Hi, we need a palletising cell for small packing lines where one or two people still stack cartons by hand all day. I have in mind a collaborative arm on a column between two pallets, with its controls, operator panel, gripper and fence, sold as one product. Plan on 100 a year. Cartons are 308 x 308 x 156 mm and weigh up to 10 kg. They arrive at the rear on a belt 400 mm wide and 795 mm high, about five a minute. The pallets are 1,200 x 1,000 mm and 162 mm high, filled right to the edges, with finished loads up to 1.55 m above the floor. A hand truck swaps them from the front.

We build the arm ourselves, and I want to sell it for other handling work later. So it must hold a tool at any angle, carry 12 kg at the flange including the gripper, and have an ISO 9409-1-50-4-M6 flange. The halls are dusty with the odd splash, so make the arm IP54. Supply is single-phase 230 V, 1,500 W connected load, plus 6 bar air. Floor space is at most 3.6 m wide and 2.3 m deep without the belt, and the whole cell stays under 500 kg without pallets. The fence must be at least 1.8 m high. Anyone walking in at the front must stop it, and where people can still reach the arm it has to meet ISO/TS 15066.

Works cost should stay under €35,000. We're an ordinary machine builder with machining, sheet metal, welding and assembly in house. Around us are foundries of every kind, plastics and rubber moulders, extruders, forges, printing bureaus, platers and electronics assemblers.

**Design reasoning**

## How far and how high the cups must go

Pallets stand against guides 300 mm from the column axis. The worst carton centre is then 1,146 mm out and 496 mm back. The cups' centre is 55 mm off the flange axis, so the flange goes to 1,091 and 496 mm.

The cup lips work from 320 mm (first layer) to 1,550 + 156 = 1,706 mm, where a carton clears its neighbours in the top layer.

I choose links of 636 and 558 mm. After the wrist offset (106 mm) and side offset (156 mm), the worst corner lies 1,082 mm level from shoulder to wrist. That leaves √(1,194² − 1,082.3²) ≈ 504 mm up or down.

| Option | At the brief's limits | Result |
|---|---|---|
| Fixed column, this arm | covers a band of 1,008 mm; 1,386 needed | fails |
| Fixed column, longer arm | 1,285 mm shoulder to wrist; J2 holds at least 290 of 315 N m, arm straight at top and bottom | no margin |
| One-stage lift | needs 438 mm; leaves 55 mm between guide pads, 5.0 kN on each at rest | loses |
| Two stages of 300 mm | lips reach 260 to 1,868 mm; pads stay 164 mm apart or more | chosen |

A taller one-stage column doesn't help: the lowest layer has only 60 mm to spare.

Four axes would stack level cartons. Holding a tool at any angle takes six.

## One joint in three sizes

All six joints share one layout: crossed roller bearing, strain wave gear, frameless motor, brake and drive board around a hollow centre. Geared servos with outside cables would be simpler to buy, but the cables would have to follow six turning axes. Large joints serve J1 and J2, a medium one J3, small ones J4 to J6.

At full reach the payload alone loads J2 with 12 × 9.81 × 1.30 = 153 N m. The arm's weight adds about 120 N m. Rated torque is motor torque × ratio × 0.7.

| Joint | Needed, N m | Motor gives, rated / peak | Gear rating | Brake slips at |
|---|---|---|---|---|
| J1 | about 285 to start | 315 / 630 | 382 | 625 |
| J2 | 273 | 315 / 630 | 382 | 625 |
| J3 | 120 | 150 / 333 | 178 | 310 |
| J4 to J6 | up to 21 | 29 / 66 | 32 | 62 |

J1's figure is about 34 kg m² brought to 120°/s in 0.25 s. The main bearings are 70 x 100, 50 x 80 and 30 x 55 mm.

The brake is a solenoid pin that drops between the teeth of a star on the motor shaft. The star is sprung between dry linings, so in a sudden stop it slips at about the joint's peak torque. That is 1.6 to 1.9 times the gears' rating; their makers must confirm it as a momentary peak. In the large joint, 0.35 × 330 N × 2 faces × 22.6 mm × 120 = 626 N m.

## A column without play

The tubes are 150, 132 and 114 mm square with 5 mm walls, leaving 4 mm between neighbours. Acetal pads lie on steel gibs there, and two M12 x 1 screws press each gib. They take up extrusion tolerance and later wear, so the tubes need no machined faces.

Fully raised, the top pads carry 273 N m / 0.164 m = 1.7 kN at rest, and 630 / 0.164 = 3.8 kN when J2 gives its peak torque. The inner tube then sees 630,000 / 75,900 mm³ = 8.3 MPa, so stiffness governs. Even if all 1,220 mm had the inner section, the head would tilt at rest by 273,000 × 1,220 / (70,000 × 4,330,000) = 1.1 mrad, 1.4 mm at full reach, so aluminium will do. Steel tubes of the same section would weigh 2.9 times as much.

A two-stage telescopic ball screw of 5 mm lead drives both stages together. The 750 W motor gives 2.39 × 2 × 2π / 0.005 × 0.75 = 4.5 kN at the first stage. At a pad friction of 0.2, weight and drag need about 2.5 kN, and gib preload up to 16 × 200 N × 0.2 = 0.64 kN more: 3.1 kN in all. A second brake of 3 N m sits on the screw itself, because a broken belt would cut off the motor's brake.

## Gripping

Four 42 mm cups hold 75 N each at 0.6 bar: 300 N against a 98 N carton. A stop at 8 m/s² pulls 80 N sideways, of the 140 N they bear. The extruded beam that stiffens the plate is also the vacuum manifold. The air valve is normally open, so a power cut doesn't drop the carton.

## Keeping people and pallets in their places

A light curtain across the front stops the arm and lift; reset is a separate button on the console. The rear must stay open for cartons, with 705 mm between posts. There, and toward the curtain, the arm is held to 250 mm/s and the lift stands still.

The curtain stands only about 290 mm from the pallet's front edge. With J1 at full speed, a carton 1.25 m out moves at 2.6 m/s and takes 0.33 s to stop at 8 m/s². A hand at 2 m/s gets about 650 mm past the curtain in that time, 360 mm of it over the pallet. So the front slow zone reaches back over the pallets by at least 360 mm, plus what sensing time and the curtain's resolution add. Sensing and stopping times are measured before release and set the final depth.

Plastic guides and rear stops locate the pallets. A hand truck has about 1.2 m of width for each 1,000 mm pallet. Static loads, about 280 N m, don't tip the plinth, but a hard J1 stop at full lift does: about 890 N m against 645 N m of righting weight. Hence anchors at plinth and floor rails.

## What 100 a year and €35,000 allow

A large joint housing milled from solid starts as 149 × 166.5 × 167 mm, an 11 kg billet. A die at, say, €30,000 adds €100 a piece over a year's 300 small housings. Sand casting avoids both.

| Pieces | Material | Process and what it asks |
|---|---|---|
| Joint housings, base, elbow | A356 | sand cast; 2.5 mm stock in the housings' bores, then milled |
| Output flanges, retainers | 7075-T6 | turned, drilled |
| Carriers, motor casings, rear flanges | 6061-T6 | turned; casing seats in one chucking |
| Hubs, rotor shafts | 42CrMo4 | turned; shaft journals ground |
| Caps; gaskets | PC-ABS; EPDM | moulded; draft on the caps |
| Arm links | 6061-T6 | tube with turned ends, trued after welding |
| Column tubes | 6063-T6 | sawn extrusion, jig drilled |
| Glide pads; gibs | acetal; stainless 304 | moulded, 1,600 a year; laser cut |
| Hose straps and guides | PA12 | powder printed, no tools |
| Plinth, floor rails | S235 | laser, brake, saw; welded |
| Cabinet, console | DC01, 2 mm; console foot S235, 4 mm | laser, brake; welded |
| Fence frame | 6063-T6 profile | sawn, joined with bought gussets |

Motors, gear sets, bearings, seals, ball screw, control gear, cups and mesh are bought.

## Wires through the middle, air outside

One 48 V pair and one data pair run from board to board through centre bores of 22, 15 and 8 mm. A rubber grip at the output and a tie at the board keep the twist between them. The arm cable hangs in a loop behind the column, tied to a hanger so that plugs carry no pull. Air runs outside in straps and guides, with loops for every joint's whole range.

## Building and servicing it

1. Build and wire each joint on the bench. Mesh the splines in the open, enter the motor, then lower the housing over the stack.
2. Weld and coat the plinth. Build the column round its screw and set the gibs.
3. Fit control gear, then cabinet and console.
4. Add joints and links outward from the base; two dowels clock each coupling.
5. On site, level and anchor the plinth, raise the fence, then fit the cabinet's door and side panel.

Three screws free a joint's cap and give access to the board; the brake lies behind it.

## Against the brief

| Target | Verdict |
|---|---|
| Loads to 1.55 m, whole pallet | met by geometry: 1,868 − 156 = 1,712 mm at the worst corner, pallet against its guide; clearance between arm and load to be tested |
| 12 kg at the flange | met on holding torque, with the load's centre at the flange: J2 273 of 315 N m with the tool down, about 280 with it tilted outward |
| Any tool angle | met with six axes for a load centred at the flange, J4 to J6 holding 21 of 29 N m; missed with a full carton, see below |
| Five cartons a minute | open: two full lift strokes take 6 s, two quarter turns about 2 s and the slow zones at least 2 × 360 / 250 = 2.9 s at the front, with the foremost cartons, and 2 × 240 / 250 = 1.9 s at the rear. In a row that is 12.8 s, over the 12 s. So the lift must stay at its layer's height, from which the arm still reaches the belt; whether the 5 s left suffice for lowering and gripping is to be tested |
| Tool flange | met |
| Floor 3.6 x 2.3 m | met, about 3.19 x 2.04 m |
| Fence 1.8 m | met, 2.0 m |
| Under 500 kg | estimated 420 kg; to be weighed |
| 230 V, 1,500 W | not met until the PLC has a limit, which isn't in the model yet: 480 W arm + 750 W lift + 120 W controls = 1,350 W before losses, but short peaks would reach 1,500 + 750 + 120 = 2,370 W. So before every move the PLC must share 1,500 − 120 = 1,380 W from the mains between arm and lift; with the lift at 750 W the arm gets 630 W. This may slow the cycle; to be tested |
| IP54 | seals, bands and gaskets fitted; to be tested |
| Front stop, ISO/TS 15066 | front stop provided; ISO/TS 15066 missed, as rear and mesh aren't yet safe, see below; distances and forces to be tested |
| €35,000 | not costed: bought parts, castings and hours must be priced before release; served by sand castings, shared joint design, sheet metal and stock profiles |

Trade-offs I accept:

- J1 to J3 reach the last sixth of their speed by field weakening, and the joints share at most 1,500 − 120 = 1,380 W, less while the lift runs. They can't all give rated torque at top speed.
- The cabinet door opens only with the right-hand pallet drawn out.

What I don't accept: the rear is open and the arm picks from the belt outside the fence, so it could hit someone there, and over the pallets even at full speed. Before release, a safety scanner at the rear must stop arm and lift before anyone can reach them. Still to be worked out are its place, where the belt's legs hide nobody, the depth of its field, from measured stopping times, and its input, as all six sockets of the safety controller are taken. The model doesn't have this scanner.

Nor is the mesh safe: through its 47 mm openings an arm reaches 850 mm (ISO 13857), and the pallets are only 195 to 265 mm away. A mesh with openings of at most 30 mm, which needs 120 mm, must replace it.

A full carton turned on its side loads J4 with about 29 N m before the wrist's own weight, so in all more than the motor's rated 29 N m. Cartons must travel level unless J4 and J5 are made larger; the buyer has yet to say if that will do.

design.py (build123d, millimetres) builds the pieces and their assembly, and ends with product, the parts list, where each made piece names the folder of its shop programs. Its other words: bodies: what moves as one, the first standing still; joins: how the copies of a body hold; joints: a tree, each at 0 in the pose drawn; stops: copies that meet at the end of a range; couples: gears, screws, belts and cables; order: each copy with the way it comes from, and how far; show: about six seconds of the product at work; beside: lies by the product; yearly: how many are made in a year; spec: the ratings, loads, sizes and flows of such a product; drives: what moves each axis; tools: tool points with their payload; harnesses: wires and cables with their ends, holds and runs, cut to length. Part 1 of 6:

FILE: design.py
"""Cobot palletiser cell: a six-axis arm on a telescopic column, with cabinet, console, suction gripper and fence."""
from dataclasses import dataclass
from functools import cache
from math import atan2, cos, degrees, hypot, pi, radians, sin, tan

from build123d import *


# ---------------------------------------------------------------- sizes: the joint module
# Its axis is z. z = 0 is the housing's front face, the cap is toward +z and the side branch toward +x.
GAP = 2  # from a housing's front face to the next link
SLIP, SPIGOT_PLAY = 0.04, 0.18  # play of a pilot or a bonded seat, and of a spigot that its countersunk screws centre
BALL_GRIP, TUBE_GRIP = 0.01, 0.04  # interference under a ball bearing (k5), and of the centre tube in its hub
NIP, FLOAT = 0.04, 0.2  # how far the flanges press the crossed roller bearing's rings; end room of the rear ball bearing
RING_SHIM = 0.2  # picked from 0.2 to 0.32 to each ring's measured width, so that the nip holds
SHIM = 0.15
GEAR_SCREWS = 8  # in every second hole of the circular spline
TIE_SCREWS = 4
POSTS, POST_ANGLE = 3, 60  # standoffs under the board and the cap
BRAKE_ANGLE, BUS_ANGLES = 100, (33, 128)  # the brake, and the bus sockets on the board
STAR_TEETH, STAR_T, STAR_ROOT, STAR_PLAY = 6, 2, 3.5, 0.4
LINING, WASHER_T = 0.5, 0.8  # the brake's friction linings and its pressure washer
TAB_D, TAB_DEPTH = 4, 0.9  # the two grooves in the rotor shaft that turn the washer
NUT_PITCH, NUT_FLANGE, NUT_H, NUT_WALL = 0.5, 1.2, 3.2, 2  # the brake nut
PIN_GAP = 0.5  # from the lifted brake pin to the star
BALL_W, SEAL_W = 7, 4  # shaft bearings and lip seals
PLATE_T = 4  # rear flange
BOARD_GAP, BOARD_T = 10, 1.6
RING_T, RING_LIP, RING_GAP = 5.2, 0.6, 1.6  # the output's encoder ring, its lip on the tube's end and its height over the board
STEADY_W = 4  # the centre tube's rear bearing
WAVE_HUB = 5.5
TIE_ARM, TIE_BAR, TIE_OUT = 4, 2.5, 7  # on a standoff: its collar's radius, its bar, and how far out the bus is tied
GRIP_SQUEEZE = 0.03  # the share by which a rubber wire grip is larger than its bore
SLOT_W = 12  # way for the wires past rear flange and board
REBATE, STRETCH = 1, 0.5  # seat of a band, and how much smaller in radius a rubber one is made
TRIM_T, TRIM_ARC = 0.8, 359
CAP_WALL, SQUEEZE = 2.5, 0.7  # the cap, and how far it presses its gasket
GASKET_LIP = (1.2, 2.2)  # squeezed by 10% where the gasket is high and by 27% where it is low


@dataclass(frozen=True)
class Size:
    name: str
    r: float  # barrel
    wall: float
    top: float  # over the cap
    rim: tuple  # the housing's slanted rim, opposite the branch and over it
    cap_rim: tuple  # the same for the cap
    branch_z: float
    reach: float  # axis to the branch's face
    branch_r: float
    blend: float
    socket_r: float
    band: float  # depth of the socket and width of the band over its screws
    lock: tuple  # radial screws: thread, length, count
    pin: int  # the two radial dowels that clock a coupling and carry its torque
    dust: float  # width of the dust band
    out_r: float  # rim of the output flange
    spigot_r: float  # its spigot
    web: float
    roller: tuple  # crossed roller bearing: bore, outside, width
    roller_z: float
    seal: tuple  # output seal: bore, outside
    ratio: int
    gear_r: float  # circular spline
    gear_w: float
    pitch_r: float
    bolt_r: float
    gear_screw: tuple  # thread, length
    boss_z: float  # the flexspline's screwed face
    boss: tuple  # its radius, bore radius and thickness
    cup: float  # its length
    hub_r: float  # its bolt circle
    hub_screw: tuple  # thread, length, count
    clamp_t: float
    flange_t: float  # the motor casing's flange
    seat_t: float  # the housing's inner flange
    motor: tuple  # stator, air gap and rotor bore diameters, stack length
    winding: float
    ball: tuple  # shaft bearings: bore, outside
    lip_d: float  # shaft seal
    tube: tuple  # centre tube: outside, wall
    steady_d: float  # its rear bearing
    tube_seal: tuple  # its seal in the rotor shaft: outside, width
    tie: tuple  # tie screws: thread, length
    plate_r: float  # rear flange
    star_r: float
    board_r: float
    board_bore: float
    post_r: float  # circle of the cap screws
    post: float  # standoff from board to cap
    bundle: float  # the bus wires together
    amps: float  # the motor's rated current, rms

    gear_z = property(lambda j: j.boss_z + j.cup)  # rear face of the circular spline
    seat_z = property(lambda j: j.gear_z + j.flange_t)
    casing_r = property(lambda j: j.motor[0] / 2 + 2.5)
    front_ball_z = property(lambda j: j.gear_z + 1 + SEAL_W)
    floor_z = property(lambda j: j.front_ball_z + 5)
    stack_z = property(lambda j: j.floor_z + 1 + j.winding)
    plate_z = property(lambda j: j.stack_z + j.motor[3] + j.winding + 3)
    deck_z = property(lambda j: j.plate_z + PLATE_T)
    rear_ball_z = property(lambda j: j.deck_z - 1 - FLOAT - BALL_W)
    star_z = property(lambda j: j.deck_z + 2.5)
    board_z = property(lambda j: j.deck_z + BOARD_GAP)
    tube_z = property(lambda j: j.roller_z + 3)
    tube_seat = property(lambda j: j.tube_z + 2)  # the shoulder in the hub
    ring_z = property(lambda j: j.board_z + BOARD_T + RING_GAP)
    tube_end = property(lambda j: j.ring_z + RING_T - RING_LIP)
    nose_z = property(lambda j: j.gear_z - j.gear_w - WAVE_HUB)  # front end of the rotor shaft
    washer_z = property(lambda j: j.star_z - LINING - WASHER_T)
    nut_z = property(lambda j: j.star_z + STAR_T + LINING)
    shaft_end = property(lambda j: j.nut_z + NUT_H)
    tie_z = property(lambda j: j.board_z + 0.75 * j.post)
    post_z = property(lambda j: j.board_z + BOARD_T + j.post)
    end_r = property(lambda j: j.ball[0] / 2 - 0.5)  # both ends of the rotor shaft
    ring_r = property(lambda j: j.ball[0] / 2 + 5)  # encoder rings
    clamp_z = property(lambda j: j.boss_z + j.boss[2])
    hub_seat = property(lambda j: j.clamp_z + j.clamp_t - j.hub_screw[1])
    spigot_wall = property(lambda j: 1.7 * j.lock[0])
    gear_seat = property(lambda j: j.gear_screw[0] + 0.5)
    slot_x = property(lambda j: j.motor[0] / 2 - 6.5)


LARGE = Size("Large", r=74.5, wall=4.5, top=180, rim=(114, 167), cap_rim=(134, 170), branch_z=86, reach=92, branch_r=72, blend=5,
             socket_r=64, band=12, lock=(4, 14, 12), pin=6, dust=7, out_r=72, spigot_r=64, web=7,
             roller=(70, 100, 13), roller_z=10.5, seal=(80, 90), ratio=120, gear_r=67.5, gear_w=17, pitch_r=50.8, bolt_r=60, gear_screw=(6, 85),
             boss_z=30.5, boss=(32, 16, 6), cup=45.6, hub_r=25, hub_screw=(6, 40, 8), clamp_t=8, flange_t=5, seat_t=12,
             motor=(100, 70, 56, 25), winding=6, ball=(40, 52), lip_d=47, tube=(25, 1.5), steady_d=32, tube_seal=(32, 4), tie=(4, 45), plate_r=65, star_r=33,
             board_r=62, board_bore=33, post_r=56, post=25, bundle=4, amps=14.7)
MEDIUM = Size("Medium", r=60, wall=4.5, top=144, rim=(84, 127), cap_rim=(102, 130), branch_z=66, reach=82, branch_r=52.5, blend=7,
              socket_r=46, band=10, lock=(3, 10, 12), pin=5, dust=5, out_r=58, spigot_r=51.5, web=6,
              roller=(50, 80, 13), roller_z=9, seal=(60, 70), ratio=120, gear_r=55, gear_w=14, pitch_r=40.6, bolt_r=50, gear_screw=(5, 70),
              boss_z=25, boss=(26, 13, 5), cup=37.8, hub_r=20, hub_screw=(5, 35, 8), clamp_t=6, flange_t=5, seat_t=10,
              motor=(85, 58, 46, 17), winding=5, ball=(30, 42), lip_d=37, tube=(17, 1), steady_d=23, tube_seal=(23, 3), tie=(3, 35), plate_r=54, star_r=27,
              board_r=53, board_bore=25, post_r=47, post=15, bundle=2.8, amps=10.4)
SMALL = Size("Small", r=45, wall=4, top=114, rim=(60, 96), cap_rim=(73, 99), branch_z=49, reach=55, branch_r=42.5, blend=2,
             socket_r=37, band=9, lock=(3, 10, 8), pin=4, dust=4, out_r=42.5, spigot_r=37, web=4,
             roller=(30, 55, 10), roller_z=6, seal=(38, 47), ratio=100, gear_r=35, gear_w=7.5, pitch_r=25.4, bolt_r=31, gear_screw=(3, 50),
             boss_z=19, boss=(16, 8, 3.5), cup=22, hub_r=12, hub_screw=(3, 25, 8), clamp_t=4, flange_t=4, seat_t=7,
             motor=(50, 35, 26, 14), winding=4, ball=(20, 32), lip_d=26, tube=(10, 1), steady_d=15, tube_seal=(14, 3), tie=(3, 35), plate_r=36, star_r=19,
             board_r=37, board_bore=17, post_r=31, post=15, bundle=2.4, amps=2.5)

# ---------------------------------------------------------------- sizes: the arm
BASE_H, BASE_R, BASE_FLANGE = 77, 100, 18  # the shoulder axis is 165 above the base's foot
BASE_BOLT_R, BASE_SCALLOP = 85.5, 24
BASE_DOWELS, DOWEL_DEPTH = [(-BASE_BOLT_R, 0), (BASE_BOLT_R, 0)], 11
SOCKET_Y, SOCKET_Z, SOCKET_OUT = 81, 40, 38  # the arm's M23 socket at the back of the base
UPPER_ARM, FOREARM = 636, 558
UPPER_WALL, FORE_WALL = 3, 2.5
FLARE, COLLAR = 100, 20  # turned ends of the link tubes
LUG_IN = 45  # from each end of a link tube to the lug that the bus is tied to
ELBOW_DROP, ELBOW_X = 62, 104
ELBOW_WALLS = (9, 8, 6.5, 5.5, 5, 5.2, 6, 7, 8)  # along the bend
UPPER_TUBE = UPPER_ARM - LARGE.reach - MEDIUM.reach - FLARE - COLLAR
FORE_TUBE = FOREARM - ELBOW_X - SMALL.reach - 2 * COLLAR
TOOL_R, TOOL_H, LIGHT_H, TOOL_FLANGE_T = 38, 49, 6, 13  # the flange is 113 from the J5 axis
TOOL_FLOOR, TOOL_BORE, TOOL_SCREW_R, TOOL_POST_R, TOOL_BOARD_R = 36, 21, 26, 27, 32
TOOL_PORT_Z, TOOL_PORT_R = -18, 39
WINDOW, WINDOW_SLANT = (3.5, 24), 38  # bores from the light ring to the tool board's lamps
TOOL_SCREW_SEAT, DOWEL_SLIP = 5, 6.02
TOOL_SOCKET_ANGLE, TOOL_BUTTON_ANGLE = 0, 270
ISO_BOLT_R, ISO_RECESS, ISO_RIM = 25, 31.5, 63  # ISO 9409-1-50-4-M6
STRAP_W, STRAP_T, STRAP_EYE, CONDUIT_D, HOSE_D = 22, 4, 22, 16, 6
UPPER_STRAPS, FORE_STRAPS = (208, 484), (160, 410)  # from the link's first axis
UPPER_EYE_TURN, SHOULDER_GUIDE_TURN = 14, -15
GUIDE_H, WRIST_GUIDE_TURN = 26, -45
HEADING, LEAN, BEND = -7, 23.5, 114  # J1 from the infeed, J2 back from upright, J3 from straight

# ---------------------------------------------------------------- sizes: gripper (z = 0 is the tool flange)
BLOCK_W, BLOCK_H, GRIP_T = 56, 36, 6
CUP_X, CUP_Y, CUP_D, CUP_H = 100, 110, 42, 38
CUPS = [(x, y) for x in (-CUP_X, CUP_X) for y in (0, CUP_Y)]
BEAM_L, BEAM_W, BEAM_H = 250, 20, 44
AIR_Z, PORT_X, SWITCH_X, EJECTOR_X, BEAM_SCREW_X = 16, 42, 58, 84, 105
G18, G18_PITCH, G18_CORE, PORT_DEPTH = 9.73, 0.907, 8.8, 9  # G1/8, ISO 228

# ---------------------------------------------------------------- sizes: plinth, cabinet, console (x = y = 0 is the base axis)
PLINTH_X, PLINTH_FRONT, PLINTH_REAR, PLINTH_H, PLINTH_CUT = 260, -1165, 770, 145, 100
SKIRT_T, SKIRT_Z, SKIRT_RETURN, PLINTH_T = 4, 6, 40, 10
FRAME_W, FRAME_H, FRAME_WALL, FRAME_X, FRAME_Y = 40, 80, 3, 225, (-1040, 750)
CROSS_Y, FOOT_Y = (-900, -280, 150, 620), (-990, 660)
FRAME_Z = PLINTH_H - PLINTH_T - FRAME_H
FOOT_PAD_T, KEY_WAY = 12, 9  # the feet are set from above with a long key
FEET = [(x, y) for x in (-FRAME_X, FRAME_X) for y in FOOT_Y]
FLOOR_WAYS, FLOOR_WAY_R = [(-110, -380), (110, -380)], 20  # cable holes in the plinth plate
# The installer bolts the cell down with ten M10 anchors to suit the floor: four through the plinth's brackets, six through the floor rails.
# A hard stop of J1 at full lift tips with 890 N m and the weight rights 645: each of a side's two brackets takes 250 N.
ANCHOR_HOLE, ANCHOR_Y, LEVELLING = 13, (-290, 520), 10  # how far the slots let the plinth be levelled
BRACKET, ANCHOR_OUT, BRACKET_BOLTS = (38, 80, 60), 24, [(-22, 32), (22, 32)]  # foot, length, height
GUIDE, GUIDE_Y, GUIDE_Z, GUIDE_RAMP = 40, (-430, 630), 110, 30  # the strip that a pallet is pushed along
GUIDE_SCREW_Y, GUIDE_SINK = [GUIDE_Y[0] + 100 + 230 * k for k in range(5)], 1.5
SHEET = 2
CAB_X, CAB_FRONT, CAB_REAR, DECK, LIP, FOOT_FLANGE = 205, -725, 740, 725, 20, 30
CAB_SCREWS = [(x, y) for x in (-187, 187) for y in (-705, -215, 180, 690)]
DOOR_END, DOOR_Z = -100, (PLINTH_H + 4, DECK - LIP - 2)
HINGE_Z, HINGE_H, HINGE_LEAF, HINGE_T = (228, 655), 50, 30, 4
LOCK_AT = (DOOR_END - 55, 440)
PANEL_SCREWS = [(y, z) for y in (DOOR_END + 16, CAB_REAR - 16) for z in (200, 430, 660)]
DECK_SLOT = (-20, 120, 100, 50)  # x, y, length, width
BRUSH_GAP = (-25, 118.5, 78, 17)  # where the slot's bristles part: x, y, length, width
DECK_GROMMET = (110, -20)
FAN_AT, ISOLATOR_AT, INLET_AT, AIR_AT = (90, 620), (-110, 620), (-110, 480), (150, 200)  # x, z on the rear panel
REGULATOR_AT, VALVE_AT, INFEED_AT, FAN_PITCH = (80, 330), (-40, 330), (0, 200), 105
CONSOLE_X, CONSOLE_FRONT, CONSOLE_REAR, CONSOLE_LOW, CONSOLE_TOP, CONSOLE_FLAT = 150, -1160, -955, 1122, 1248, 20
SLOPE_FROM, SLOPE_TO = (CONSOLE_FRONT + 2 * SHEET, CONSOLE_LOW), (CONSOLE_REAR - CONSOLE_FLAT, CONSOLE_TOP)
SLOPE = degrees(atan2(SLOPE_TO[1] - SLOPE_FROM[1], SLOPE_TO[0] - SLOPE_FROM[0]))
CONSOLE_SCREW_Y, CONSOLE_SCREW_Z = CONSOLE_REAR - 13, (217, 540, 863, 1186)
CONSOLE_BOLTS = [(x, y) for x in (-115, 115) for y in (CONSOLE_FRONT + 35, CONSOLE_REAR - 40)]
STOP_AT, BUTTON_AT, BUTTON_HOLE = (-1070, 930), (-1030, 1135), 22.3  # y, z; holes to IEC 60947-5-1
SCREEN, SCREEN_CUT, SCREEN_GLASS, SCREEN_SCREWS = (290, 190), (261, 166), (200, 120), (276, 120)
DUCT_H, DUCT_SCREW_Y = 50, (CONSOLE_REAR + 20, CAB_FRONT - 20)
TRAY_BOLTS = [(x, (CONSOLE_REAR + CAB_FRONT) / 2) for x in (-125, 125)]
LAMP_X, LAMP_Y, LAMP_Z, LAMP_D, LAMP_BASE, LAMP_LENS = 108, -928, 1215, 41, 47, 75
BACK_GROMMETS = [(-LAMP_X, 1140), (LAMP_X, 1140), (0, 765)]  # x, z

# ---------------------------------------------------------------- sizes: lifting column
COLUMN, COLUMN_WALL, COLUMN_R = (150, 132, 114), 5, 8  # outer, middle, inner tube
FOOT_T, FOOT_PLATE = 15, (220, 176)
FOOT_BOLTS = [(x, y) for x in (-92, 92) for y in (-70, 70)]
COLUMN_Z = ((160, 725), (200, 738), (242, 780))  # foot and top of each tube, fully down
PLUG_T, PLUG_SCREW, PLUG_BOLTS = (30, 18, 20), 22, {0: 50, 2: 38}
# Each glide pad lies on a steel gib, which two fine screws in the tube's wall press against the next tube with 100 N each. They are set so that the ball screw
# runs free and the stages have no play; they take up extrusions from 1 tight to 3 loose, and later the wear.
PAD, PAD_PEGS, PAD_Z, PEG_D, GIB_T = (96, 28, 2), 16, 16, 7, 1.5
GIB_LIFT = (COLUMN[0] - COLUMN[1]) / 2 - COLUMN_WALL - PAD[2] - GIB_T
GIB_SCREW, GIB_SCREWS, KEY_HOLE = (12, 1, 5), 76, 7  # thread, pitch, length; how far apart; way for their key
HEAD_T, AIR_UNION = 12, (-50, 118)
ARM_Z = COLUMN_Z[2][1] + HEAD_T
ARM_CABLE_D, HANGER_T, HANGER_X, HANGER_TIE_Z = 9, 3, -27, 687  # the hanger that arm cable and hose are tied to
HANGER_Y, HANGER_SCREWS = SOCKET_Y + SOCKET_OUT - ARM_CABLE_D / 2, [(HANGER_X, y) for y in (76, 90)]
THRUST = (15, 35, 11)  # the screw's two bearings
STAGE, LEAD = 300, 5  # stroke and lead of each of the two stages
NUT = ((30, 58, 45), (50, 76, 64))  # ball nuts: body, flange, bolt circle
NUT_FLOAT = 0.3  # room round a nut, which finds the screw's line before it is bolted
BELT_CENTRES, BELT_Z, BELT_W, BELT_PITCH, BELT_SLACK = 159, 118, 15, 5, (-2, 8)  # HTD 5M, 500 long; how far the motor slides
PULLEYS, PULLEY_HUB = ((24, 19, 34, 6), (48, 12, 40, 4)), 9  # motor and screw: teeth, bore, hub, key
KEY_L, KEY_Z, SET_SCREWS = 20, BELT_Z + 16.5, (5, 12)  # DIN 6885 A; the M4 screws over the keys
SERVO_W, SERVO_H, SERVO_PILOT, SERVO_BOLT_R, SERVO_SHAFT = 80, 150, 70, 45, 35
MOTOR_PLATE, MOTOR_PLATE_T = (190, -228, -98), 8  # width, front, rear
MOTOR_BOLTS = [(x, y) for x in (-80, 80) for y in (-200, -118)]
MOTOR_Z = PLINTH_H + MOTOR_PLATE_T
PAN_X, PAN_Z = 120, 90  # the pan that shuts the belt in from below
SCREW_BRAKE, BRAKE_BOLT_R, BRAKE_SQUARE = (84, 17), 38, 9  # on the pan's floor: diameter, height; its screws; the lift screw's square end
BRAKE_Z, BRAKE_WAY, BRAKE_WAY_R = PAN_Z + SKIRT_T, (85, 108), 8  # the hole for its lead

# ---------------------------------------------------------------- sizes: control gear
BACKPLATE_X, BACKPLATE_Y, BACKPLATE_TOP = -170, (-690, -240), 700
BACKPLATE_BOLTS = [(-148, y) for y in (-670, -465, -260)]
DIN_Z, DIN_L, DUCT_Z = (570, 290), 420, 430
# name: rail, y, width, height, depth
DIN_UNITS = {"Breaker": (0, -295, 36, 85, 70), "Power supply": (0, -375, 50, 110, 110), "Contactor": (0, -435, 45, 78, 85),
             "Lift drive": (0, -515, 70, 130, 130), "Mains terminals": (0, -615, 62, 56, 46),
             "PLC": (1, -335, 130, 100, 75), "Safety controller": (1, -475, 90, 100, 105), "Control terminals": (1, -575, 62, 56, 46)}
MOUNT_H = 6  # cable tie mounts
CONTROLLER, CONTROLLER_Y = (215, 420, 400), 430
CONTROLLER_BOLTS = [(x, CONTROLLER_Y + y) for x in (-122, 122) for y in (-150, 150)]

# ---------------------------------------------------------------- sizes: fence, pallets, infeed
PROFILE, SLOT, SLOT_LIP, FOOT_THREAD = 45, 10, 4.5, 24
FENCE_X, FENCE_FRONT, FENCE_REAR, FENCE_H = 1565, -860, 845, 2000
FRONT_POST, SIDE_MULLION, SIDE_POST = FENCE_FRONT + PROFILE / 2, -100.5, 636.5
REAR_MULLION, END_POST, LOW_RAIL = 930, 375, 100
RAIL, RAIL_WALL, RAIL_FLANGE = 80, 3, 8
RAIL_X = FENCE_X + PROFILE / 2 - RAIL / 2 + 3
RAIL_Y = PLINTH_REAR - RAIL / 2 - 10
RAIL_BOLTS = [(RAIL_Y - 62, z) for z in (22, 60)]
CURTAIN_Z, CURTAIN_WAY = 135, FRONT_POST + 70
RAIL_WAY, RAIL_WAY_AT = 24, (RAIL_Y, 34)  # holes for the light curtain's cable and over the anchors
RAIL_ANCHOR_Y, RAIL_ANCHOR_X = (-690, 560), 430  # in each side rail and each rear rail
STAY_T, STAY_TOP, STAY_SCREW_Z = 5, 420, (120, 260, 395)  # the plate that stands an end post on the rear rail
SPLICE, SPLICE_Z = (84, 70, 3), (LOW_RAIL + 35, FENCE_H - 40)  # the plates that join the double post
GUSSET, GUSSET_W, GUSSET_HOLE, GUSSET_T = 45, 36, 20, 5
MESH, WIRE, MESH_GAP, CLIP, CLIP_FLANGE = 50, 3, 8, 22, 13.6
PALLET, PALLET_X, PALLET_Y, PALLET_OUT = (1000, 1200, 162), (-842, 800), 50, 2100
PALLET_STOP = (RAIL_Y - RAIL / 2 - PALLET_Y - PALLET[1] / 2, 60, 100)  # tube and length; one meets each rear corner block
PALLET_SENSOR = (PALLET_Y, 34)  # y, z: it sees the middle block
CARTON, CARTON_GAP, STACK, STACK_Y = (308, 308, 156), 4, (3, 3, 6), -50
SLIP_SHEET = 2
CONVEYOR_X, CONVEYOR_Y, CONVEYOR_W, CONVEYOR_H = (-2270, 60), 1160, 400, 795

# ---------------------------------------------------------------- sizes: standard parts
PITCH = {2: 0.4, 3: 0.5, 4: 0.7, 5: 0.8, 6: 1, 8: 1.25, 10: 1.5, 12: 1.75}
CLEAR = {2: 2.4, 3: 3.4, 4: 4.5, 5: 5.5, 6: 6.6, 8: 9, 10: 11}
CAP_HEAD = {2: (3.8, 1.5), 3: (5.5, 2.5), 4: (7, 3), 5: (8.5, 4), 6: (10, 5), 8: (13, 6), 10: (16, 8)}  # ISO 4762: head, key
BUTTON_HEAD = {3: (5.7, 1.65, 2), 4: (7.6, 2.2, 2.5), 5: (9.5, 2.75, 3), 6: (10.5, 3.3, 4)}  # ISO 7380: head, height, key
SUNK_HEAD, SINK = {3: 6.72, 4: 8.96, 5: 11.2, 6: 13.44}, 0.2  # ISO 10642: head; how far it lies under the surface
CLINCH_HOLE, RIVET_HOLE = 5.4, 9  # for M4 clinch nuts and M6 rivet nuts
UP, DOWN = (Align.CENTER, Align.CENTER, Align.MIN), (Align.CENTER, Align.CENTER, Align.MAX)
CUT = Mode.SUBTRACT


# ================================================================ features
def outline(*points):
    """A half section (radius, z) to revolve. A third number breaks that corner by so much."""
    corners = []
    for k, p in enumerate(points):
        here = Vector(p[0], 0, p[1])
        beside = [Vector(q[0], 0, q[1]) for q in (points[k - 1], points[(k + 1) % len(points)])]
        corners += [here + (q - here).normalized() * p[2] for q in beside] if len(p) > 2 else [here]
    return Face(Wire.make_polygon(corners))


def turned(*points, mode=Mode.ADD):
    revolve(outline(*points), Axis.Z, mode=mode)


def ring(inner, outer, z0, z1, mode=Mode.ADD):
    add(Solid.revolve(outline((inner, z0), (outer, z0), (outer, z1), (inner, z1)), 360, Axis.Z), mode=mode)


def block(x, y, z, mode=Mode.ADD):
    """A box between the given ends in x, y and z."""
    add(Solid.make_box(x[1] - x[0], y[1] - y[0], z[1] - z[0], Plane((x[0], y[0], z[0]))), mode=mode)


def bored(d, depth):
    Cylinder(d / 2, depth, align=DOWN, mode=CUT)


def drilled(d, depth):
    """A blind hole that ends in the drill's point."""
    add(Solid.revolve(outline((0, 0), (d / 2, 0), (d / 2, -depth), (0, -depth - 0.3 * d)), 360, Axis.Z), mode=CUT)


def countersunk(d, depth):
    head, hole = SUNK_HEAD[d] / 2, CLEAR[d] / 2
    add(Solid.revolve(outline((0, 0.5), (head + 0.5, 0.5), (hole, hole - head), (hole, -depth), (0, -depth)), 360, Axis.Z), mode=CUT)


def tapped(d, depth):
    """A blind thread, with the tap drill's run-out and point under it."""
    core, end = (d - PITCH[d]) / 2, -depth - 2 * PITCH[d]
    section = outline((0, 0), (d / 2, 0), (d / 2, -depth), (core, -depth), (core, end), (0, end - 0.6 * core))
    add(Solid.revolve(section, 360, Axis.Z), mode=CUT)


def circle(r, z, count, start=0):
    return [Rot(0, 0, start + 360 * k / count) * Pos(r, 0, z) for k in range(count)]


def radial(r, z, count, start=None):
    """Places round the axis whose z points outward."""
    return [at * Rot(0, 90, 0) for at in circle(r, z, count, 180 / count if start is None else start)]


def facing(point, normal, x_dir=None):
    return Plane(point, x_dir=x_dir, z_dir=normal).location


def folded(path, t, radius=None):
    """The section of a sheet that is bent round the outside corners of a path, which turns left."""
    with BuildSketch() as section:
        with BuildLine():
            FilletPolyline(*path, radius=t + (radius or t))
            offset(amount=t, side=Side.LEFT)
        make_face()
    return section.sketch


FLIP = Rot(180, 0, 0)


# ================================================================ standard parts
def key_socket(z, key, depth):
    extrude(Plane.XY.offset(z) * Face(Wire.make_polygon([at.position for at in circle(key / 2 / cos(pi / 6), 0, 6)])), -depth, mode=CUT)


def cap_screw(d, length):
    head, key = CAP_HEAD[d]
    with BuildPart() as p:
        turned((0, -length), (d / 2, -length, 0.1 * d), (d / 2, 0), (head / 2, 0), (head / 2, d, 0.1 * d), (0, d))
        key_socket(d, key, d / 2)
    return p.part


def button_screw(d, length):
    head, high, key = BUTTON_HEAD[d]
    with BuildPart() as p:
        turned((0, -length), (d / 2, -length, 0.1 * d), (d / 2, 0), (head / 2, 0), (head / 2, 0.15 * high), (0.42 * head, 0.55 * high), (0.65 * key, high), (0, high))
        key_socket(high, key, 0.6 * high)
    return p.part


def countersunk_screw(d, length):
    head, key = SUNK_HEAD[d], BUTTON_HEAD[d][2]
    with BuildPart() as p:
        turned((0, -length), (d / 2, -length, 0.1 * d), (d / 2, (d - head) / 2), (head / 2, 0), (0, 0))
        key_socket(0, key, 0.4 * d)
    return p.part


def set_screw(d, length):
    with BuildPart() as p:
        turned((0, -length), (d / 2, -length, 0.15 * d), (d / 2, 0), (0, 0))
        key_socket(0, d / 2, d / 2)
    return p.part


def nut(d, flats, high):
    with BuildPart() as p:
        with BuildSketch():
            RegularPolygon(flats / 2, 6, major_radius=False)
            Circle(d / 2, mode=CUT)
        extrude(amount=high)
    return p.part


def sleeve(inner, outer, high):
    with BuildPart() as p:
        ring(inner, outer, 0, high)
    return p.part


def dowel(d, length):
    with BuildPart() as p:
        turned((0, 0), (d / 2, 0, 0.5), (d / 2, length, 0.5), (0, length))
    return p.part


def standoff(length):
    with BuildPart() as p:
        with BuildSketch():
            RegularPolygon(2.5, 6, major_radius=False)
        extrude(amount=length)
        Cylinder(1.5, 6, align=DOWN)
        with Locations((0, 0, length)):
            bored(3, min(7, length - 1))
    return p.part


def bearing_ring(bore, outside, width, outer):
    """One ring of a rolling bearing; the outer one carries the shields."""
    split_r = bore / 2 + 0.16 * (outside - bore)
    with BuildPart() as p:
        if outer:
            land = outside / 2 - 0.16 * (outside - bore)
            turned((split_r + 0.05, 0.4), (land, 0.4), (land, 0), (outside / 2, 0, 0.3), (outside / 2, width, 0.3), (land, width), (land, width - 0.4), (split_r + 0.05, width - 0.4))
        else:
            turned((bore / 2, 0, 0.3), (split_r, 0), (split_r, width), (bore / 2, width, 0.3))
    return p.part


def lip_seal(bore, outside, width=SEAL_W):
    a, b = bore / 2, outside / 2
    skin = min(1, (b - a) / 3.5)
    with BuildPart() as p:
        turned((a + 0.8 * skin, 0), (b, 0), (b, width, 0.3), (b - skin, width), (b - skin, 1), (a + 1.4 * skin, 1), (a + 0.8 * skin, width - 0.6), (a, width - 0.6), (a, width - 1.4))
    return p.part


def make_sealing_screw():
    return button_screw(3, 8)


def make_clinch_nut():
    with BuildPart() as p:
        turned((2, -0.9), (CLINCH_HOLE / 2, -0.9), (CLINCH_HOLE / 2, 0), (3.95, 0), (3.95, 2), (2, 2))
    return p.part


def make_rivet_nut():
    """As set, flush at z = 0, but without the fold behind the wall"""
    r = RIVET_HOLE / 2
    with BuildPart() as p:
        turned((3, -12), (r, -12, 0.4), (r, -0.5), (r + 0.5, 0), (3.6, 0), (3.6, -4.5), (3, -4.5))
    return p.part


def make_weld_nut():
    return nut(8, 14, 6.5)


def make_earth_stud():
    with BuildPart() as p:
        turned((0, 0), (4.5, 0), (4.5, 1), (2, 1), (2, 8, 0.4), (0, 8))
    return p.part


def make_dowel():
    return dowel(6, 18)


def make_nut_m4():
    return nut(4, 7, 3.2)


def make_earth_nut():
    return make_nut_m4()


def make_panel_nut():
    return nut(22, 27, 4)


def make_union_nut():
    return nut(12, 16, 4)


def open_grommet(r, t):
    with BuildPart() as p:
        turned((r - 3, -t - 3), (r - 1, -t - 3), (r + 1, -t), (r, -t), (r, 0), (r + 4, 0), (r + 4, 2, 1), (r - 3, 2))
    return p.part


def make_floor_grommet():
    return open_grommet(FLOOR_WAY_R, PLINTH_T)


def make_brake_grommet():
    return open_grommet(BRAKE_WAY_R, PLINTH_T)


def make_rail_grommet():
    return open_grommet(RAIL_WAY / 2, RAIL_WALL)


def make_rail_plug():
    r = RAIL_WAY / 2
    with BuildPart() as p:
        turned((0, 0), (r - 1, 0), (r - 1, -RAIL_WALL - 4), (r - 0.4, -RAIL_WALL - 4), (r + 0.3, -RAIL_WALL), (r, -RAIL_WALL), (r, 0), (r + 2, 0), (r + 2, 1.2, 0.8), (0, 1.2))
        with PolarLocations(r, 8):
            Box(4, 3, RAIL_WALL + 4, align=DOWN, mode=CUT)
    return p.part


def make_grommet():
    with BuildPart() as p:
        turned((4, -SHEET - 2.5), (6, -SHEET - 2.5), (7.5, -SHEET), (6.5, -SHEET), (6.5, 0), (9, 0), (9, 2, 1), (4, 2))
    return p.part


# ================================================================ the joint module: skin
def branch(j):
    """The mouth of the side branch, z outward."""
    return Pos(j.reach, 0, j.branch_z) * Rot(0, 90, 0)


def slant(j, heights):
    low, high = heights
    return Plane((0, 0, (low + high) / 2), x_dir=(2 * j.r, 0, high - low), z_dir=(low - high, 0, 2 * j.r))


def lock_places(j, outer_r):
    """Where the heads of the radial screws bear, under the band of a socket whose mouth is at z = 0."""
    return radial(outer_r - REBATE - SINK, -j.band / 2, j.lock[2])


def pin_places(j, r, z):
    """Not opposite each other, so that a coupling goes together one way only."""
    return [radial(r, z, 1, angle)[0] for angle in (90, 270 - 360 / j.lock[2])]


def notch_depth(j):
    return (j.band + j.pin) / 2 + 0.5


def socket(j, mouth, outer_r, bore_r):
    """The bore for a spigot, the notches for its dowels, its ring of radial screws and the rebate for the band that covers them."""
    with Locations(mouth):
        add(Solid.revolve(outline((0, 0), (bore_r + 0.5, 0), (bore_r, -0.5), (bore_r, -j.band - 0.5), (0, -j.band - 0.5)), 360, Axis.Z), mode=CUT)
        ring(outer_r - REBATE, outer_r + 3, -j.band, 0, CUT)
        with Locations(*lock_places(j, outer_r)):
            countersunk(j.lock[0], outer_r - bore_r)
        with Locations(*pin_places(j, bore_r - 1, 0)):
            Box(2 * notch_depth(j), j.pin + SLIP / 2, outer_r - bore_r + 1, align=UP, mode=CUT)


def tee(j, front=0, side=0):
    """Barrel and branch with their blend, longer by front and side."""
    with BuildPart() as p:
        with Locations((0, 0, -front)):
            Cylinder(j.r, j.top + front, align=UP, rotation=(0, 0, 180))
        with Locations(branch(j) * Pos(0, 0, side)):
            Cylinder(j.branch_r, j.reach + side, align=DOWN)
        fillet(p.edges().filter_by(GeomType.BSPLINE), j.blend - 0.2)
    return p.part


def housing_room(j, past=0):
    """The cored hollow, with stock in the bores; the branch opens into the barrel behind the gear."""
    stock, seat_top = 2.5, j.seat_z + j.seat_t
    with BuildPart() as p:
        with Locations(branch(j)):
            add(Solid.revolve(outline((0, past), (j.socket_r - stock, past), (j.socket_r - stock, -j.band - 3), (j.branch_r - j.wall - 0.5, -j.band - 9),
                                      (j.branch_r - j.wall - 0.5, 10 - j.reach), (0, 10 - j.reach)), 360, Axis.Z))
        Cylinder(j.r - j.wall + (4 if j.gear_r + 4 > j.r - j.wall else -1), seat_top + 1, align=UP, mode=CUT)
        turned((0, -past), (j.gear_r - stock, -past), (j.gear_r - stock, j.seat_z - stock - 0.5), (j.casing_r - 2, j.seat_z - stock), (j.casing_r - 2, seat_top),
               (j.r - j.wall, seat_top + 0.5), (j.r - j.wall, j.top + past), (0, j.top + past))
    return p.part


def housing(j):
    with BuildPart() as p:
        add(tee(j))
        split(bisect_by=slant(j, j.rim), keep=Keep.BOTTOM)
        add(housing_room(j), mode=CUT)
        turned((0, 0), (j.gear_r + 0.5, 0), (j.gear_r, 0.5), (j.gear_r, j.seat_z), (j.casing_r + 0.5, j.seat_z), (j.casing_r + 0.5, j.seat_z + j.seat_t + 0.8),
               (0, j.seat_z + j.seat_t + 0.8), mode=CUT)
        ring(j.r - REBATE, j.r + 1, 0, j.dust, CUT)
        socket(j, branch(j), j.branch_r, j.socket_r)
        with Locations(*gear_places(j, j.seat_z)):
            Cylinder(j.gear_screw[0] / 2, j.seat_t + 0.8, align=UP, mode=CUT)
        with Locations(*tie_places(j, j.seat_z)):
            Cylinder(j.tie[0] / 2, j.seat_t + 0.8, align=UP, mode=CUT)
    return p.part


def cap_body(j, inset):
    """The cap rises from its slanted rim with a little draft and rounds over into a flat crown."""
    (low, high), r, top = j.cap_rim, j.r - inset, j.top - inset
    foot, shoulder, corner = ((r - 0.012 * (z - low), z) for z in (low - 1, high + 0.5, top))
    with BuildPart() as p:
        with BuildSketch(Plane.XZ):
            with BuildLine():
                Polyline((0.82 * r, top), (0, top), (0, low - 1), foot, shoulder)
                Bezier(shoulder, corner, (0.82 * r, top), weights=[1, 0.7, 1])
            make_face()
        revolve(axis=Axis.Z)
    return p.part


def cap(j):
    with BuildPart() as p:
        add(cap_body(j, 0))
        add(cap_body(j, CAP_WALL), mode=CUT)
        split(bisect_by=slant(j, j.cap_rim), keep=Keep.TOP)
        with Locations(*post_places(j, j.post_z)):
            Cone(4.7, 4.9, j.top - 1.6 - j.post_z, align=UP)
            Cylinder(CLEAR[3] / 2, CAP_WALL, align=UP, mode=CUT)
        with Locations(*post_places(j, j.post_z + CAP_WALL)):
            Cone(3.2, 3.56, 12, align=UP, mode=CUT)
        ring(j.post_r - 0.6, j.post_r + 0.6, j.top - 0.6, j.top + 1, CUT)  # the line round the crown
    return p.part


def gasket(j):
    with BuildPart() as p:
        ring(j.r - j.wall, j.r, 0, j.top)
        split(bisect_by=slant(j, j.rim).offset(GASKET_LIP[1] - SQUEEZE), keep=Keep.TOP)
        ring(j.r - GASKET_LIP[0], j.r, 0, j.top)
        split(bisect_by=slant(j, j.rim).offset(-SQUEEZE), keep=Keep.TOP)
        split(bisect_by=slant(j, j.cap_rim), keep=Keep.BOTTOM)
    return p.part


def dust_band(j):
    return sleeve(j.r - REBATE - STRETCH, j.r + 0.5, j.dust + 1)


def seam_band(j):
    return sleeve(j.branch_r - REBATE - STRETCH, j.branch_r + 0.5, j.band)


def trim_ring(j):
    """A split ring that springs into the rebate over the screws."""
    with BuildPart() as p:
        with BuildSketch(Plane.XZ):
            with Locations((j.out_r - REBATE, 0)):
                Rectangle(TRIM_T, j.band, align=Align.MIN)
        revolve(axis=Axis.Z, revolution_arc=TRIM_ARC)
    return p.part


# ================================================================ the joint module: output side
def gear_places(j, z):
    return circle(j.bolt_r, z, GEAR_SCREWS, 180 / GEAR_SCREWS)


def tie_places(j, z):
    return circle(j.bolt_r, z, TIE_SCREWS, 180 / TIE_SCREWS)


def hub_places(j, z):
    return circle(j.hub_r, z, j.hub_screw[2])


def post_places(j, z):
    return circle(j.post_r, z, POSTS, POST_ANGLE)


def spigot_holes(j, r, z):
    d = j.lock[0]
    with Locations(*radial(r, z, j.lock[2])):
        bored(d, j.spigot_wall + 2 * PITCH[d])
        drilled(d - PITCH[d], j.spigot_wall + 4.5 * PITCH[d])
    with Locations(*pin_places(j, r, z)):
        drilled(j.pin, j.pin + 0.3)


def output_blank(j):
    spigot, end, inside = j.spigot_r - SPIGOT_PLAY / 2, -GAP - j.band, j.spigot_r - j.spigot_wall
    heads, way = j.hub_r + CAP_HEAD[j.hub_screw[0]][0] / 2 + 0.6, j.tube[0] / 2 - j.tube[1]
    with BuildPart() as p:
        turned((inside, end, 0.5), (spigot, end, 0.6), (spigot, -GAP), (j.out_r, -GAP), (j.out_r, -0.5), (j.seal[0] / 2, -0.5), (j.seal[0] / 2, j.roller_z, 0.6),
               ((j.roller[0] - SLIP) / 2, j.roller_z), ((j.roller[0] - SLIP) / 2, j.tube_z, 0.4), (way, j.tube_z), (way, j.hub_seat, 1), (heads, j.hub_seat),
               (heads, -0.5 - j.web, 0.5), (inside, -0.5 - j.web))
    return p.part


def output_flange(j):
    with BuildPart() as p:
        add(output_blank(j))
        with Locations(*hub_places(j, j.tube_z)):
            bored(CLEAR[j.hub_screw[0]], j.tube_z - j.hub_seat)
        spigot_holes(j, j.spigot_r, -GAP - j.band / 2)
    return p.part


def retainer(j):
    """Clamps the crossed roller bearing's outer ring and holds the output seal."""
    collar = j.bolt_r - CAP_HEAD[j.gear_screw[0]][0] / 2 - 0.8
    with BuildPart() as p:
        turned((j.seal[1] / 2, 0.5, 0.4), (collar, 0.5, 0.4), (collar, j.gear_seat), (j.gear_r - 0.1, j.gear_seat), (j.gear_r - 0.1, j.roller_z, 0.4), (j.seal[1] / 2, j.roller_z))
        with Locations(*gear_places(j, j.roller_z)):
            bored(CLEAR[j.gear_screw[0]], j.roller_z)
    return p.part


def carrier(j):
    """Seats the crossed roller bearing and stands on the circular spline."""
    outer, bore, seat, end = j.gear_r - SLIP, (j.roller[1] + SLIP) / 2, j.roller_z + j.roller[2] + RING_SHIM - NIP, j.gear_z - j.gear_w
    with BuildPart() as p:
        turned((bore, j.roller_z, 0.4), (outer, j.roller_z, 0.4), (outer, end, 0.5), (j.pitch_r + 1.5, end, 0.4), (j.pitch_r + 1.5, j.boss_z - 1),
               (j.seal[1] / 2, j.boss_z - 1), (j.seal[1] / 2, seat), (bore, seat))
        with Locations(*gear_places(j, end)):
            bored(CLEAR[j.gear_screw[0]], end)
    return p.part


def hub(j):
    """Joins the flexspline to the bearing's inner ring and carries the centre tube, which is pressed in to a shoulder."""
    seat, pilot, journal = j.roller_z + j.roller[2] + RING_SHIM - NIP, j.boss[1] - SLIP / 2, (j.roller[0] - SLIP) / 2
    front, rear, bore, way = j.tube_z + SHIM, j.boss_z - SHIM, (j.tube[0] + BALL_GRIP - TUBE_GRIP) / 2, j.tube[0] / 2 - j.tube[1]
    with BuildPart() as p:
        turned((bore, j.tube_seat), (way, j.tube_seat), (way, front), (journal, front, 0.5), (journal, seat), (j.seal[0] / 2, seat), (j.seal[0] / 2, j.boss_z - 1),
               (j.boss[0], j.boss_z - 1), (j.boss[0], rear), (pilot, rear), (pilot, j.clamp_z + 2, 0.3), (bore, j.clamp_z + 2, 0.3))
        with Locations(*hub_places(j, j.boss_z)):
            bored(CLEAR[j.hub_screw[0]], j.boss_z)
    return p.part


def friction_shim(j):
    """One on each face of the hub: the hub screws then carry twice the peak torque."""
    with BuildPart() as p:
        ring(j.boss[1] + 0.3, min(j.boss[0], j.roller[0] / 2 - 0.5), 0, SHIM)
        with Locations(*hub_places(j, SHIM)):
            bored(CLEAR[j.hub_screw[0]], SHIM)
    return p.part


def clamp_ring(j):
    with BuildPart() as p:
        turned((j.boss[1] + 0.1, 0, 0.4), (j.boss[0], 0, 0.5), (j.boss[0], j.clamp_t, 0.5), (j.boss[1] + 0.1, j.clamp_t, 0.4))
        with Locations(*hub_places(j, j.clamp_t)):
            bored(j.hub_screw[0], j.clamp_t)
    return p.part


def centre_tube(j):
    return sleeve(j.tube[0] / 2 - j.tube[1], (j.tube[0] + BALL_GRIP) / 2, j.tube_end - j.tube_seat)


def steady_inner(j):
    return bearing_ring(j.tube[0], j.steady_d, STEADY_W, outer=False)


def steady_outer(j):
    return bearing_ring(j.tube[0], j.steady_d, STEADY_W, outer=True)


def tube_seal(j):
    """Shuts the gear's grease out of the gap between rotor shaft and centre tube."""
    return lip_seal(j.tube[0], *j.tube_seal)


def inner_shim(j):
    return sleeve(j.roller[0] / 2, j.roller[0] / 2 + 4, RING_SHIM)


def outer_shim(j):
    return sleeve(j.roller[1] / 2 - 4, j.roller[1] / 2, RING_SHIM)


def wire_bush(j):
    """Keeps the twisting wires off the metal where they leave the bore"""
    r = j.tube[0] / 2 - j.tube[1] + SLIP
    with BuildPart() as p:
        turned((r - 0.6, -4, 0.2), (r, -4), (r, 0), (r + 1.6, 0), (r + 1.6, 0.6), (r - 0.6, 0.6, 0.5))
    return p.part


def wire_grip(j):
    """The output flange's bore squeezes it onto the wires"""
    r, length = (j.tube[0] / 2 - j.tube[1]) * (1 + GRIP_SQUEEZE), j.tube_z - j.hub_seat
    with BuildPart() as p:
        turned((j.bundle / 2, -4), (r - 1, -length), (r, -length, 0.4), (r, 0), (r + 1.4, 0), (r + 1.4, 1), (j.bundle / 2, 1, 0.8))
    return p.part


def make_tie_arm():
    with BuildPart() as p:
        Cylinder(TIE_ARM, 6)
        block((TIE_ARM - TIE_BAR, TIE_ARM), (-TIE_OUT - 2.5, 0), (-TIE_BAR / 2, TIE_BAR / 2))
        block((0, TIE_ARM), (-TIE_OUT - 4, -TIE_OUT - 2.5), (-TIE_BAR / 2, TIE_BAR / 2))
        key_socket(3, 5.1, 6)
    return p.part


def roller_inner(j):
    return bearing_ring(*j.roller, outer=False)


def roller_outer(j):
    return bearing_ring(*j.roller, outer=True)


def output_seal(j):
    return lip_seal(*j.seal)


def circular_spline(j):
    with BuildPart() as p:
        turned((j.pitch_r + 0.1, -j.gear_w), (j.gear_r - SLIP / 2, -j.gear_w, 0.5), (j.gear_r - SLIP / 2, 0, 0.5), (j.pitch_r + 0.1, 0))
        with Locations(*circle(j.bolt_r, 0, 2 * GEAR_SCREWS)):
            bored(CLEAR[j.gear_screw[0]], j.gear_w)
    return p.part


def flexspline(j):
    (boss, bore, thick), r = j.boss, j.pitch_r
    with BuildPart() as p:
        turned((bore, 0, 0.3), (boss, 0), (boss, 0.5), (r - 0.5, 0.5, 2), (r - 0.5, j.cup - j.gear_w - 1), (r, j.cup - j.gear_w), (r, j.cup), (r - 1.2, j.cup),
               (r - 1.2, 1.2, 1.6), (boss, 1.2), (boss, thick), (bore, thick))
        with Locations(*hub_places(j, thick)):
            bored(CLEAR[j.hub_screw[0]], thick)
    return p.part


def wave_generator(j):
    r, race = j.pitch_r - 1.3, 0.82 * j.pitch_r
    with BuildPart() as p:
        turned((j.end_r, -j.gear_w - WAVE_HUB), (j.end_r + 4, -j.gear_w - WAVE_HUB), (j.end_r + 4, -j.gear_w), (r, -j.gear_w, 0.5), (r, 0, 0.3),
               (race + 1.5, 0), (race + 1.5, -1), (race - 1.5, -1), (race - 1.5, 0), (j.end_r, 0, 0.3))
        with Locations(*radial(j.end_r + 4, -j.gear_w - WAVE_HUB / 2, 1, 0)):
            bored(3, 5)
    return p.part


# ================================================================ the joint module: motor side
def motor_casing(j):
    outer, stator, ball = j.gear_r - SLIP, j.motor[0] / 2 + SLIP, (j.ball[1] + SLIP) / 2
    with BuildPart() as p:
        turned((j.pitch_r + 1.5, j.gear_z), (outer, j.gear_z, 0.4), (outer, j.seat_z, 0.5), (j.casing_r, j.seat_z), (j.casing_r, j.plate_z, 0.5), (stator, j.plate_z, 0.5),
               (stator, j.stack_z), (stator - 1.5, j.stack_z), (stator - 1.5, j.floor_z), (ball, j.floor_z, 0.4), (ball, j.front_ball_z),
               (j.lip_d / 2, j.front_ball_z), (j.lip_d / 2, j.gear_z + 1, 0.4), (j.pitch_r + 1.5, j.gear_z + 1))
        with Locations(*gear_places(j, j.seat_z)):
            bored(CLEAR[j.gear_screw[0]], j.flange_t)
    return p.part


def tab_places(j, z):
    return circle((j.ball[0] + TAB_D) / 2 - TAB_DEPTH, z, 2, 90)


def shaft_blank(j, stock=0):
    """stock: what is left for grinding on the journals."""
    journal, nose, steady, seal = (j.ball[0] + BALL_GRIP) / 2 + stock, j.end_r - SLIP / 2, (j.steady_d + SLIP / 2) / 2, j.tube_seal[0] / 2
    shoulder, seat, bore = j.ball[0] / 2 + 1.5, (j.motor[2] - SLIP) / 2, j.tube[0] / 2 + 1.25
    seal_end, rotor_end = j.nose_z + j.tube_seal[1] + 0.5, j.stack_z + j.motor[3] + 1
    with BuildPart() as p:
        turned((bore, seal_end), (seal, seal_end), (seal, j.nose_z, 0.3), (nose, j.nose_z, 0.4), (nose, j.gear_z), (journal, j.gear_z), (journal, j.front_ball_z + BALL_W),
               (shoulder, j.front_ball_z + BALL_W), (shoulder, j.stack_z - 2.2), (seat + 1.5, j.stack_z - 2.2), (seat + 1.5, j.stack_z - 1), (seat, j.stack_z - 1),
               (seat, rotor_end, 0.4), (shoulder, rotor_end), (shoulder, j.rear_ball_z), (journal, j.rear_ball_z), (journal, j.nut_z), (j.end_r, j.nut_z),
               (j.end_r, j.shaft_end, 0.3), (steady, j.shaft_end, 0.3), (steady, j.shaft_end - STEADY_W), (bore, j.shaft_end - STEADY_W))
    return p.part


def rotor_shaft(j):
    with BuildPart() as p:
        add(shaft_blank(j))
        with Locations(*tab_places(j, j.shaft_end)):
            bored(TAB_D, j.shaft_end - j.washer_z + 0.7)
    return p.part


def stator(j):
    outer, inner, stack = j.motor[0] / 2, j.motor[1] / 2, j.motor[3]
    with BuildPart() as p:
        turned((inner, 0), (inner + 1.3, 0), (inner + 1.3, -j.winding, 1), (outer - 2.2, -j.winding, 1), (outer - 2.2, 0), (outer, 0), (outer, stack),
               (outer - 2.2, stack), (outer - 2.2, stack + j.winding, 1), (inner + 1.3, stack + j.winding, 1), (inner + 1.3, stack), (inner, stack))
    return p.part


def rotor(j):
    return sleeve(j.motor[2] / 2, j.motor[1] / 2 - 0.6, j.motor[3] + 2)


def ball_inner(j):
    return bearing_ring(*j.ball, BALL_W, outer=False)


def ball_outer(j):
    return bearing_ring(*j.ball, BALL_W, outer=True)


def shaft_seal(j):
    return lip_seal(j.ball[0], j.lip_d)

def wire_slot(j, z):
    with BuildSketch(Plane.XY.offset(z)) as slot:
        with Locations((j.slot_x + j.r / 2, 0)):
            RectangleRounded(j.r, SLOT_W, 3.5)
    return slot.sketch


def solenoid_place(j):
    return Rot(0, 0, BRAKE_ANGLE) * Pos(j.star_r + 2, 0, j.deck_z)


SOLENOID_EARS = [(5, -8, 0), (5, 8, 0)]


def rear_flange(j):
    pilot, ball = (j.motor[0] - SLIP) / 2, (j.ball[1] + SLIP) / 2
    with BuildPart() as p:
        turned((ball, j.plate_z - 2, 0.4), (pilot, j.plate_z - 2, 0.4), (pilot, j.plate_z), (j.plate_r, j.plate_z, 0.4), (j.plate_r, j.deck_z, 0.4),
               (j.ball[1] / 2 - 1.8, j.deck_z), (j.ball[1] / 2 - 1.8, j.deck_z - 1), (ball, j.deck_z - 1))
        extrude(wire_slot(j, j.deck_z), -PLATE_T - 2, mode=CUT)
        with Locations(*tie_places(j, j.deck_z)):
            bored(CLEAR[j.tie[0]], PLATE_T + 2)
        with Locations(*post_places(j, j.deck_z)):
            bored(3, PLATE_T + 2)
        with Locations(solenoid_place(j)):
            with Locations(*SOLENOID_EARS):
                bored(2, PLATE_T + 2)
    return p.part


def brake_star(j):
    """Sprung between two dry linings. At a friction of 0.35 it slips at about the joint's peak torque (625, 310, 62 N m), over twice the full load (273, 120, 21)."""
    with BuildPart() as p:
        with BuildSketch():
            with PolarLocations(j.star_r, STAR_TEETH, BRAKE_ANGLE + 180 / STAR_TEETH):
                Rectangle(4 * STAR_ROOT, 0.22 * j.star_r)
            Circle(j.star_r, mode=Mode.INTERSECT)
            Circle(j.star_r - STAR_ROOT)
            Circle((j.ball[0] + STAR_PLAY) / 2, mode=CUT)
        extrude(amount=STAR_T)
    return p.part


def brake_spring(j):
    """At its fitted length, without its waves"""
    return sleeve(j.ball[0] / 2 + 0.2, j.ball[0] / 2 + 2.7, j.washer_z - j.rear_ball_z - BALL_W)


def brake_lining(j):
    return sleeve((j.ball[0] + STAR_PLAY) / 2, j.ring_r, LINING)


def brake_washer(j):
    """Slides on the rotor shaft, which turns it by two tabs."""
    with BuildPart() as p:
        with BuildSketch():
            Circle(j.ring_r)
            Circle((j.ball[0] + STAR_PLAY) / 2, mode=CUT)
            with Locations(*tab_places(j, 0)):
                Circle((TAB_D - STAR_PLAY) / 2)
        extrude(amount=WASHER_T)
    return p.part


def nut_blank(j, bore):
    with BuildPart() as p:
        turned((bore, NUT_FLANGE + 0.4), (j.end_r + 0.05, NUT_FLANGE), (j.end_r + 0.05, 0), (j.ring_r + 1.5, 0), (j.ring_r + 1.5, NUT_FLANGE),
               (j.end_r + NUT_WALL, NUT_FLANGE), (j.end_r + NUT_WALL, NUT_H, 0.3), (bore, NUT_H))
    return p.part


def spanner_places(j, z):
    return circle(j.ring_r + TAB_D / 2, z, 2, 90)


def brake_nut(j):
    """Screwed to a shoulder of the rotor shaft: it takes the brake spring's force, and its flange keeps the lining from the encoder ring."""
    with BuildPart() as p:
        add(nut_blank(j, j.end_r))
        with Locations(*spanner_places(j, NUT_H)):
            bored(TAB_D, NUT_H)
    return p.part


def make_brake_solenoid():
    """Its front face is at x = 0; the coil draws the pin back against a spring."""
    with BuildPart() as p:
        block((0, 16), (-5.5, 5.5), (0, 7))
        block((2.5, 7.5), (-10.5, 10.5), (0, 1))
        with Locations(*SOLENOID_EARS):
            Hole(CLEAR[2] / 2)
        with Locations(facing((0, 0, 3.5), (-1, 0, 0))):
            bored(3.1, 13)
    return p.part


def make_brake_pin():
    with BuildPart() as p:
        with Locations(facing((PIN_GAP - 2, 0, 3.5), (1, 0, 0))):
            Cylinder(1.5, 15 - PIN_GAP, align=UP)
    return p.part


def motor_ring(j):
    return sleeve(j.end_r + NUT_WALL + SLIP / 2, j.ring_r, NUT_H - NUT_FLANGE)


def ring_screw(j, r):
    return radial(r, (RING_T - RING_LIP) / 2, 1, 225)


def output_ring(j):
    """Its lip stops on the centre tube's end; a set screw holds it, so that it comes off to free the board."""
    bore, lip = (j.tube[0] + SLIP) / 2, j.tube[0] / 2 - j.tube[1] + 0.1
    with BuildPart() as p:
        turned((bore, 0, 0.3), (j.ring_r, 0), (j.ring_r, RING_T, 0.5), (lip, RING_T), (lip, RING_T - RING_LIP), (bore, RING_T - RING_LIP))
        with Locations(*ring_screw(j, j.ring_r)):
            bored(3, j.ring_r - lip)
    return p.part


def drive_board(j):
    with BuildPart() as p:
        with BuildSketch():
            Circle(j.board_r)
            Circle(j.board_bore / 2, mode=CUT)
            with PolarLocations(j.post_r, POSTS, POST_ANGLE):
                Circle(1.6, mode=CUT)
            with PolarLocations(j.board_r, 1, BRAKE_ANGLE):
                Circle(6, mode=CUT)  # way for the brake's leads
        extrude(amount=BOARD_T)
        extrude(wire_slot(j, 0), BOARD_T, mode=CUT)
    return p.part


# ---------------------------------------------------------------- the pieces of J1 and J2
def make_large_housing():
    return housing(LARGE)


def make_large_cap():
    return cap(LARGE)


def make_large_gasket():
    return gasket(LARGE)


def make_large_dust_band():
    return dust_band(LARGE)


def make_large_seam_band():
    return seam_band(LARGE)


def make_large_trim_ring():
    return trim_ring(LARGE)


def make_large_output_flange():
    return output_flange(LARGE)


def make_large_retainer():
    return retainer(LARGE)


def make_large_carrier():
    return carrier(LARGE)


def make_large_hub():
    return hub(LARGE)


def make_large_clamp_ring():
    return clamp_ring(LARGE)


def make_large_centre_tube():
    return centre_tube(LARGE)


def make_large_wire_grip():
    return wire_grip(LARGE)


def make_large_wire_bush():
    return wire_bush(LARGE)


def make_large_roller_inner():
    return roller_inner(LARGE)


def make_large_roller_outer():
    return roller_outer(LARGE)


def make_large_output_seal():
    return output_seal(LARGE)


def make_large_circular_spline():
    return circular_spline(LARGE)


def make_large_flexspline():
    return flexspline(LARGE)


def make_large_wave_generator():
    return wave_generator(LARGE)


def make_large_motor_casing():
    return motor_casing(LARGE)


def make_large_rotor_shaft():
    return rotor_shaft(LARGE)


def make_large_stator():
    return stator(LARGE)


def make_large_rotor():
    return rotor(LARGE)


def make_large_ball_inner():
    return ball_inner(LARGE)


def make_large_ball_outer():
    return ball_outer(LARGE)


def make_large_shaft_seal():
    return shaft_seal(LARGE)


def make_large_rear_flange():
    return rear_flange(LARGE)


def make_large_brake_star():
    return brake_star(LARGE)


def make_large_brake_spring():
    return brake_spring(LARGE)


def make_large_brake_lining():
    return brake_lining(LARGE)


def make_large_brake_washer():
    return brake_washer(LARGE)


def make_large_brake_nut():
    return brake_nut(LARGE)


def make_large_steady_inner():
    return steady_inner(LARGE)


def make_large_steady_outer():
    return steady_outer(LARGE)


def make_large_tube_seal():
    return tube_seal(LARGE)


def make_large_inner_shim():
    return inner_shim(LARGE)


def make_large_outer_shim():
    return outer_shim(LARGE)


def make_large_friction_shim():
    return friction_shim(LARGE)


def make_large_motor_ring():
    return motor_ring(LARGE)


def make_large_output_ring():
    return output_ring(LARGE)
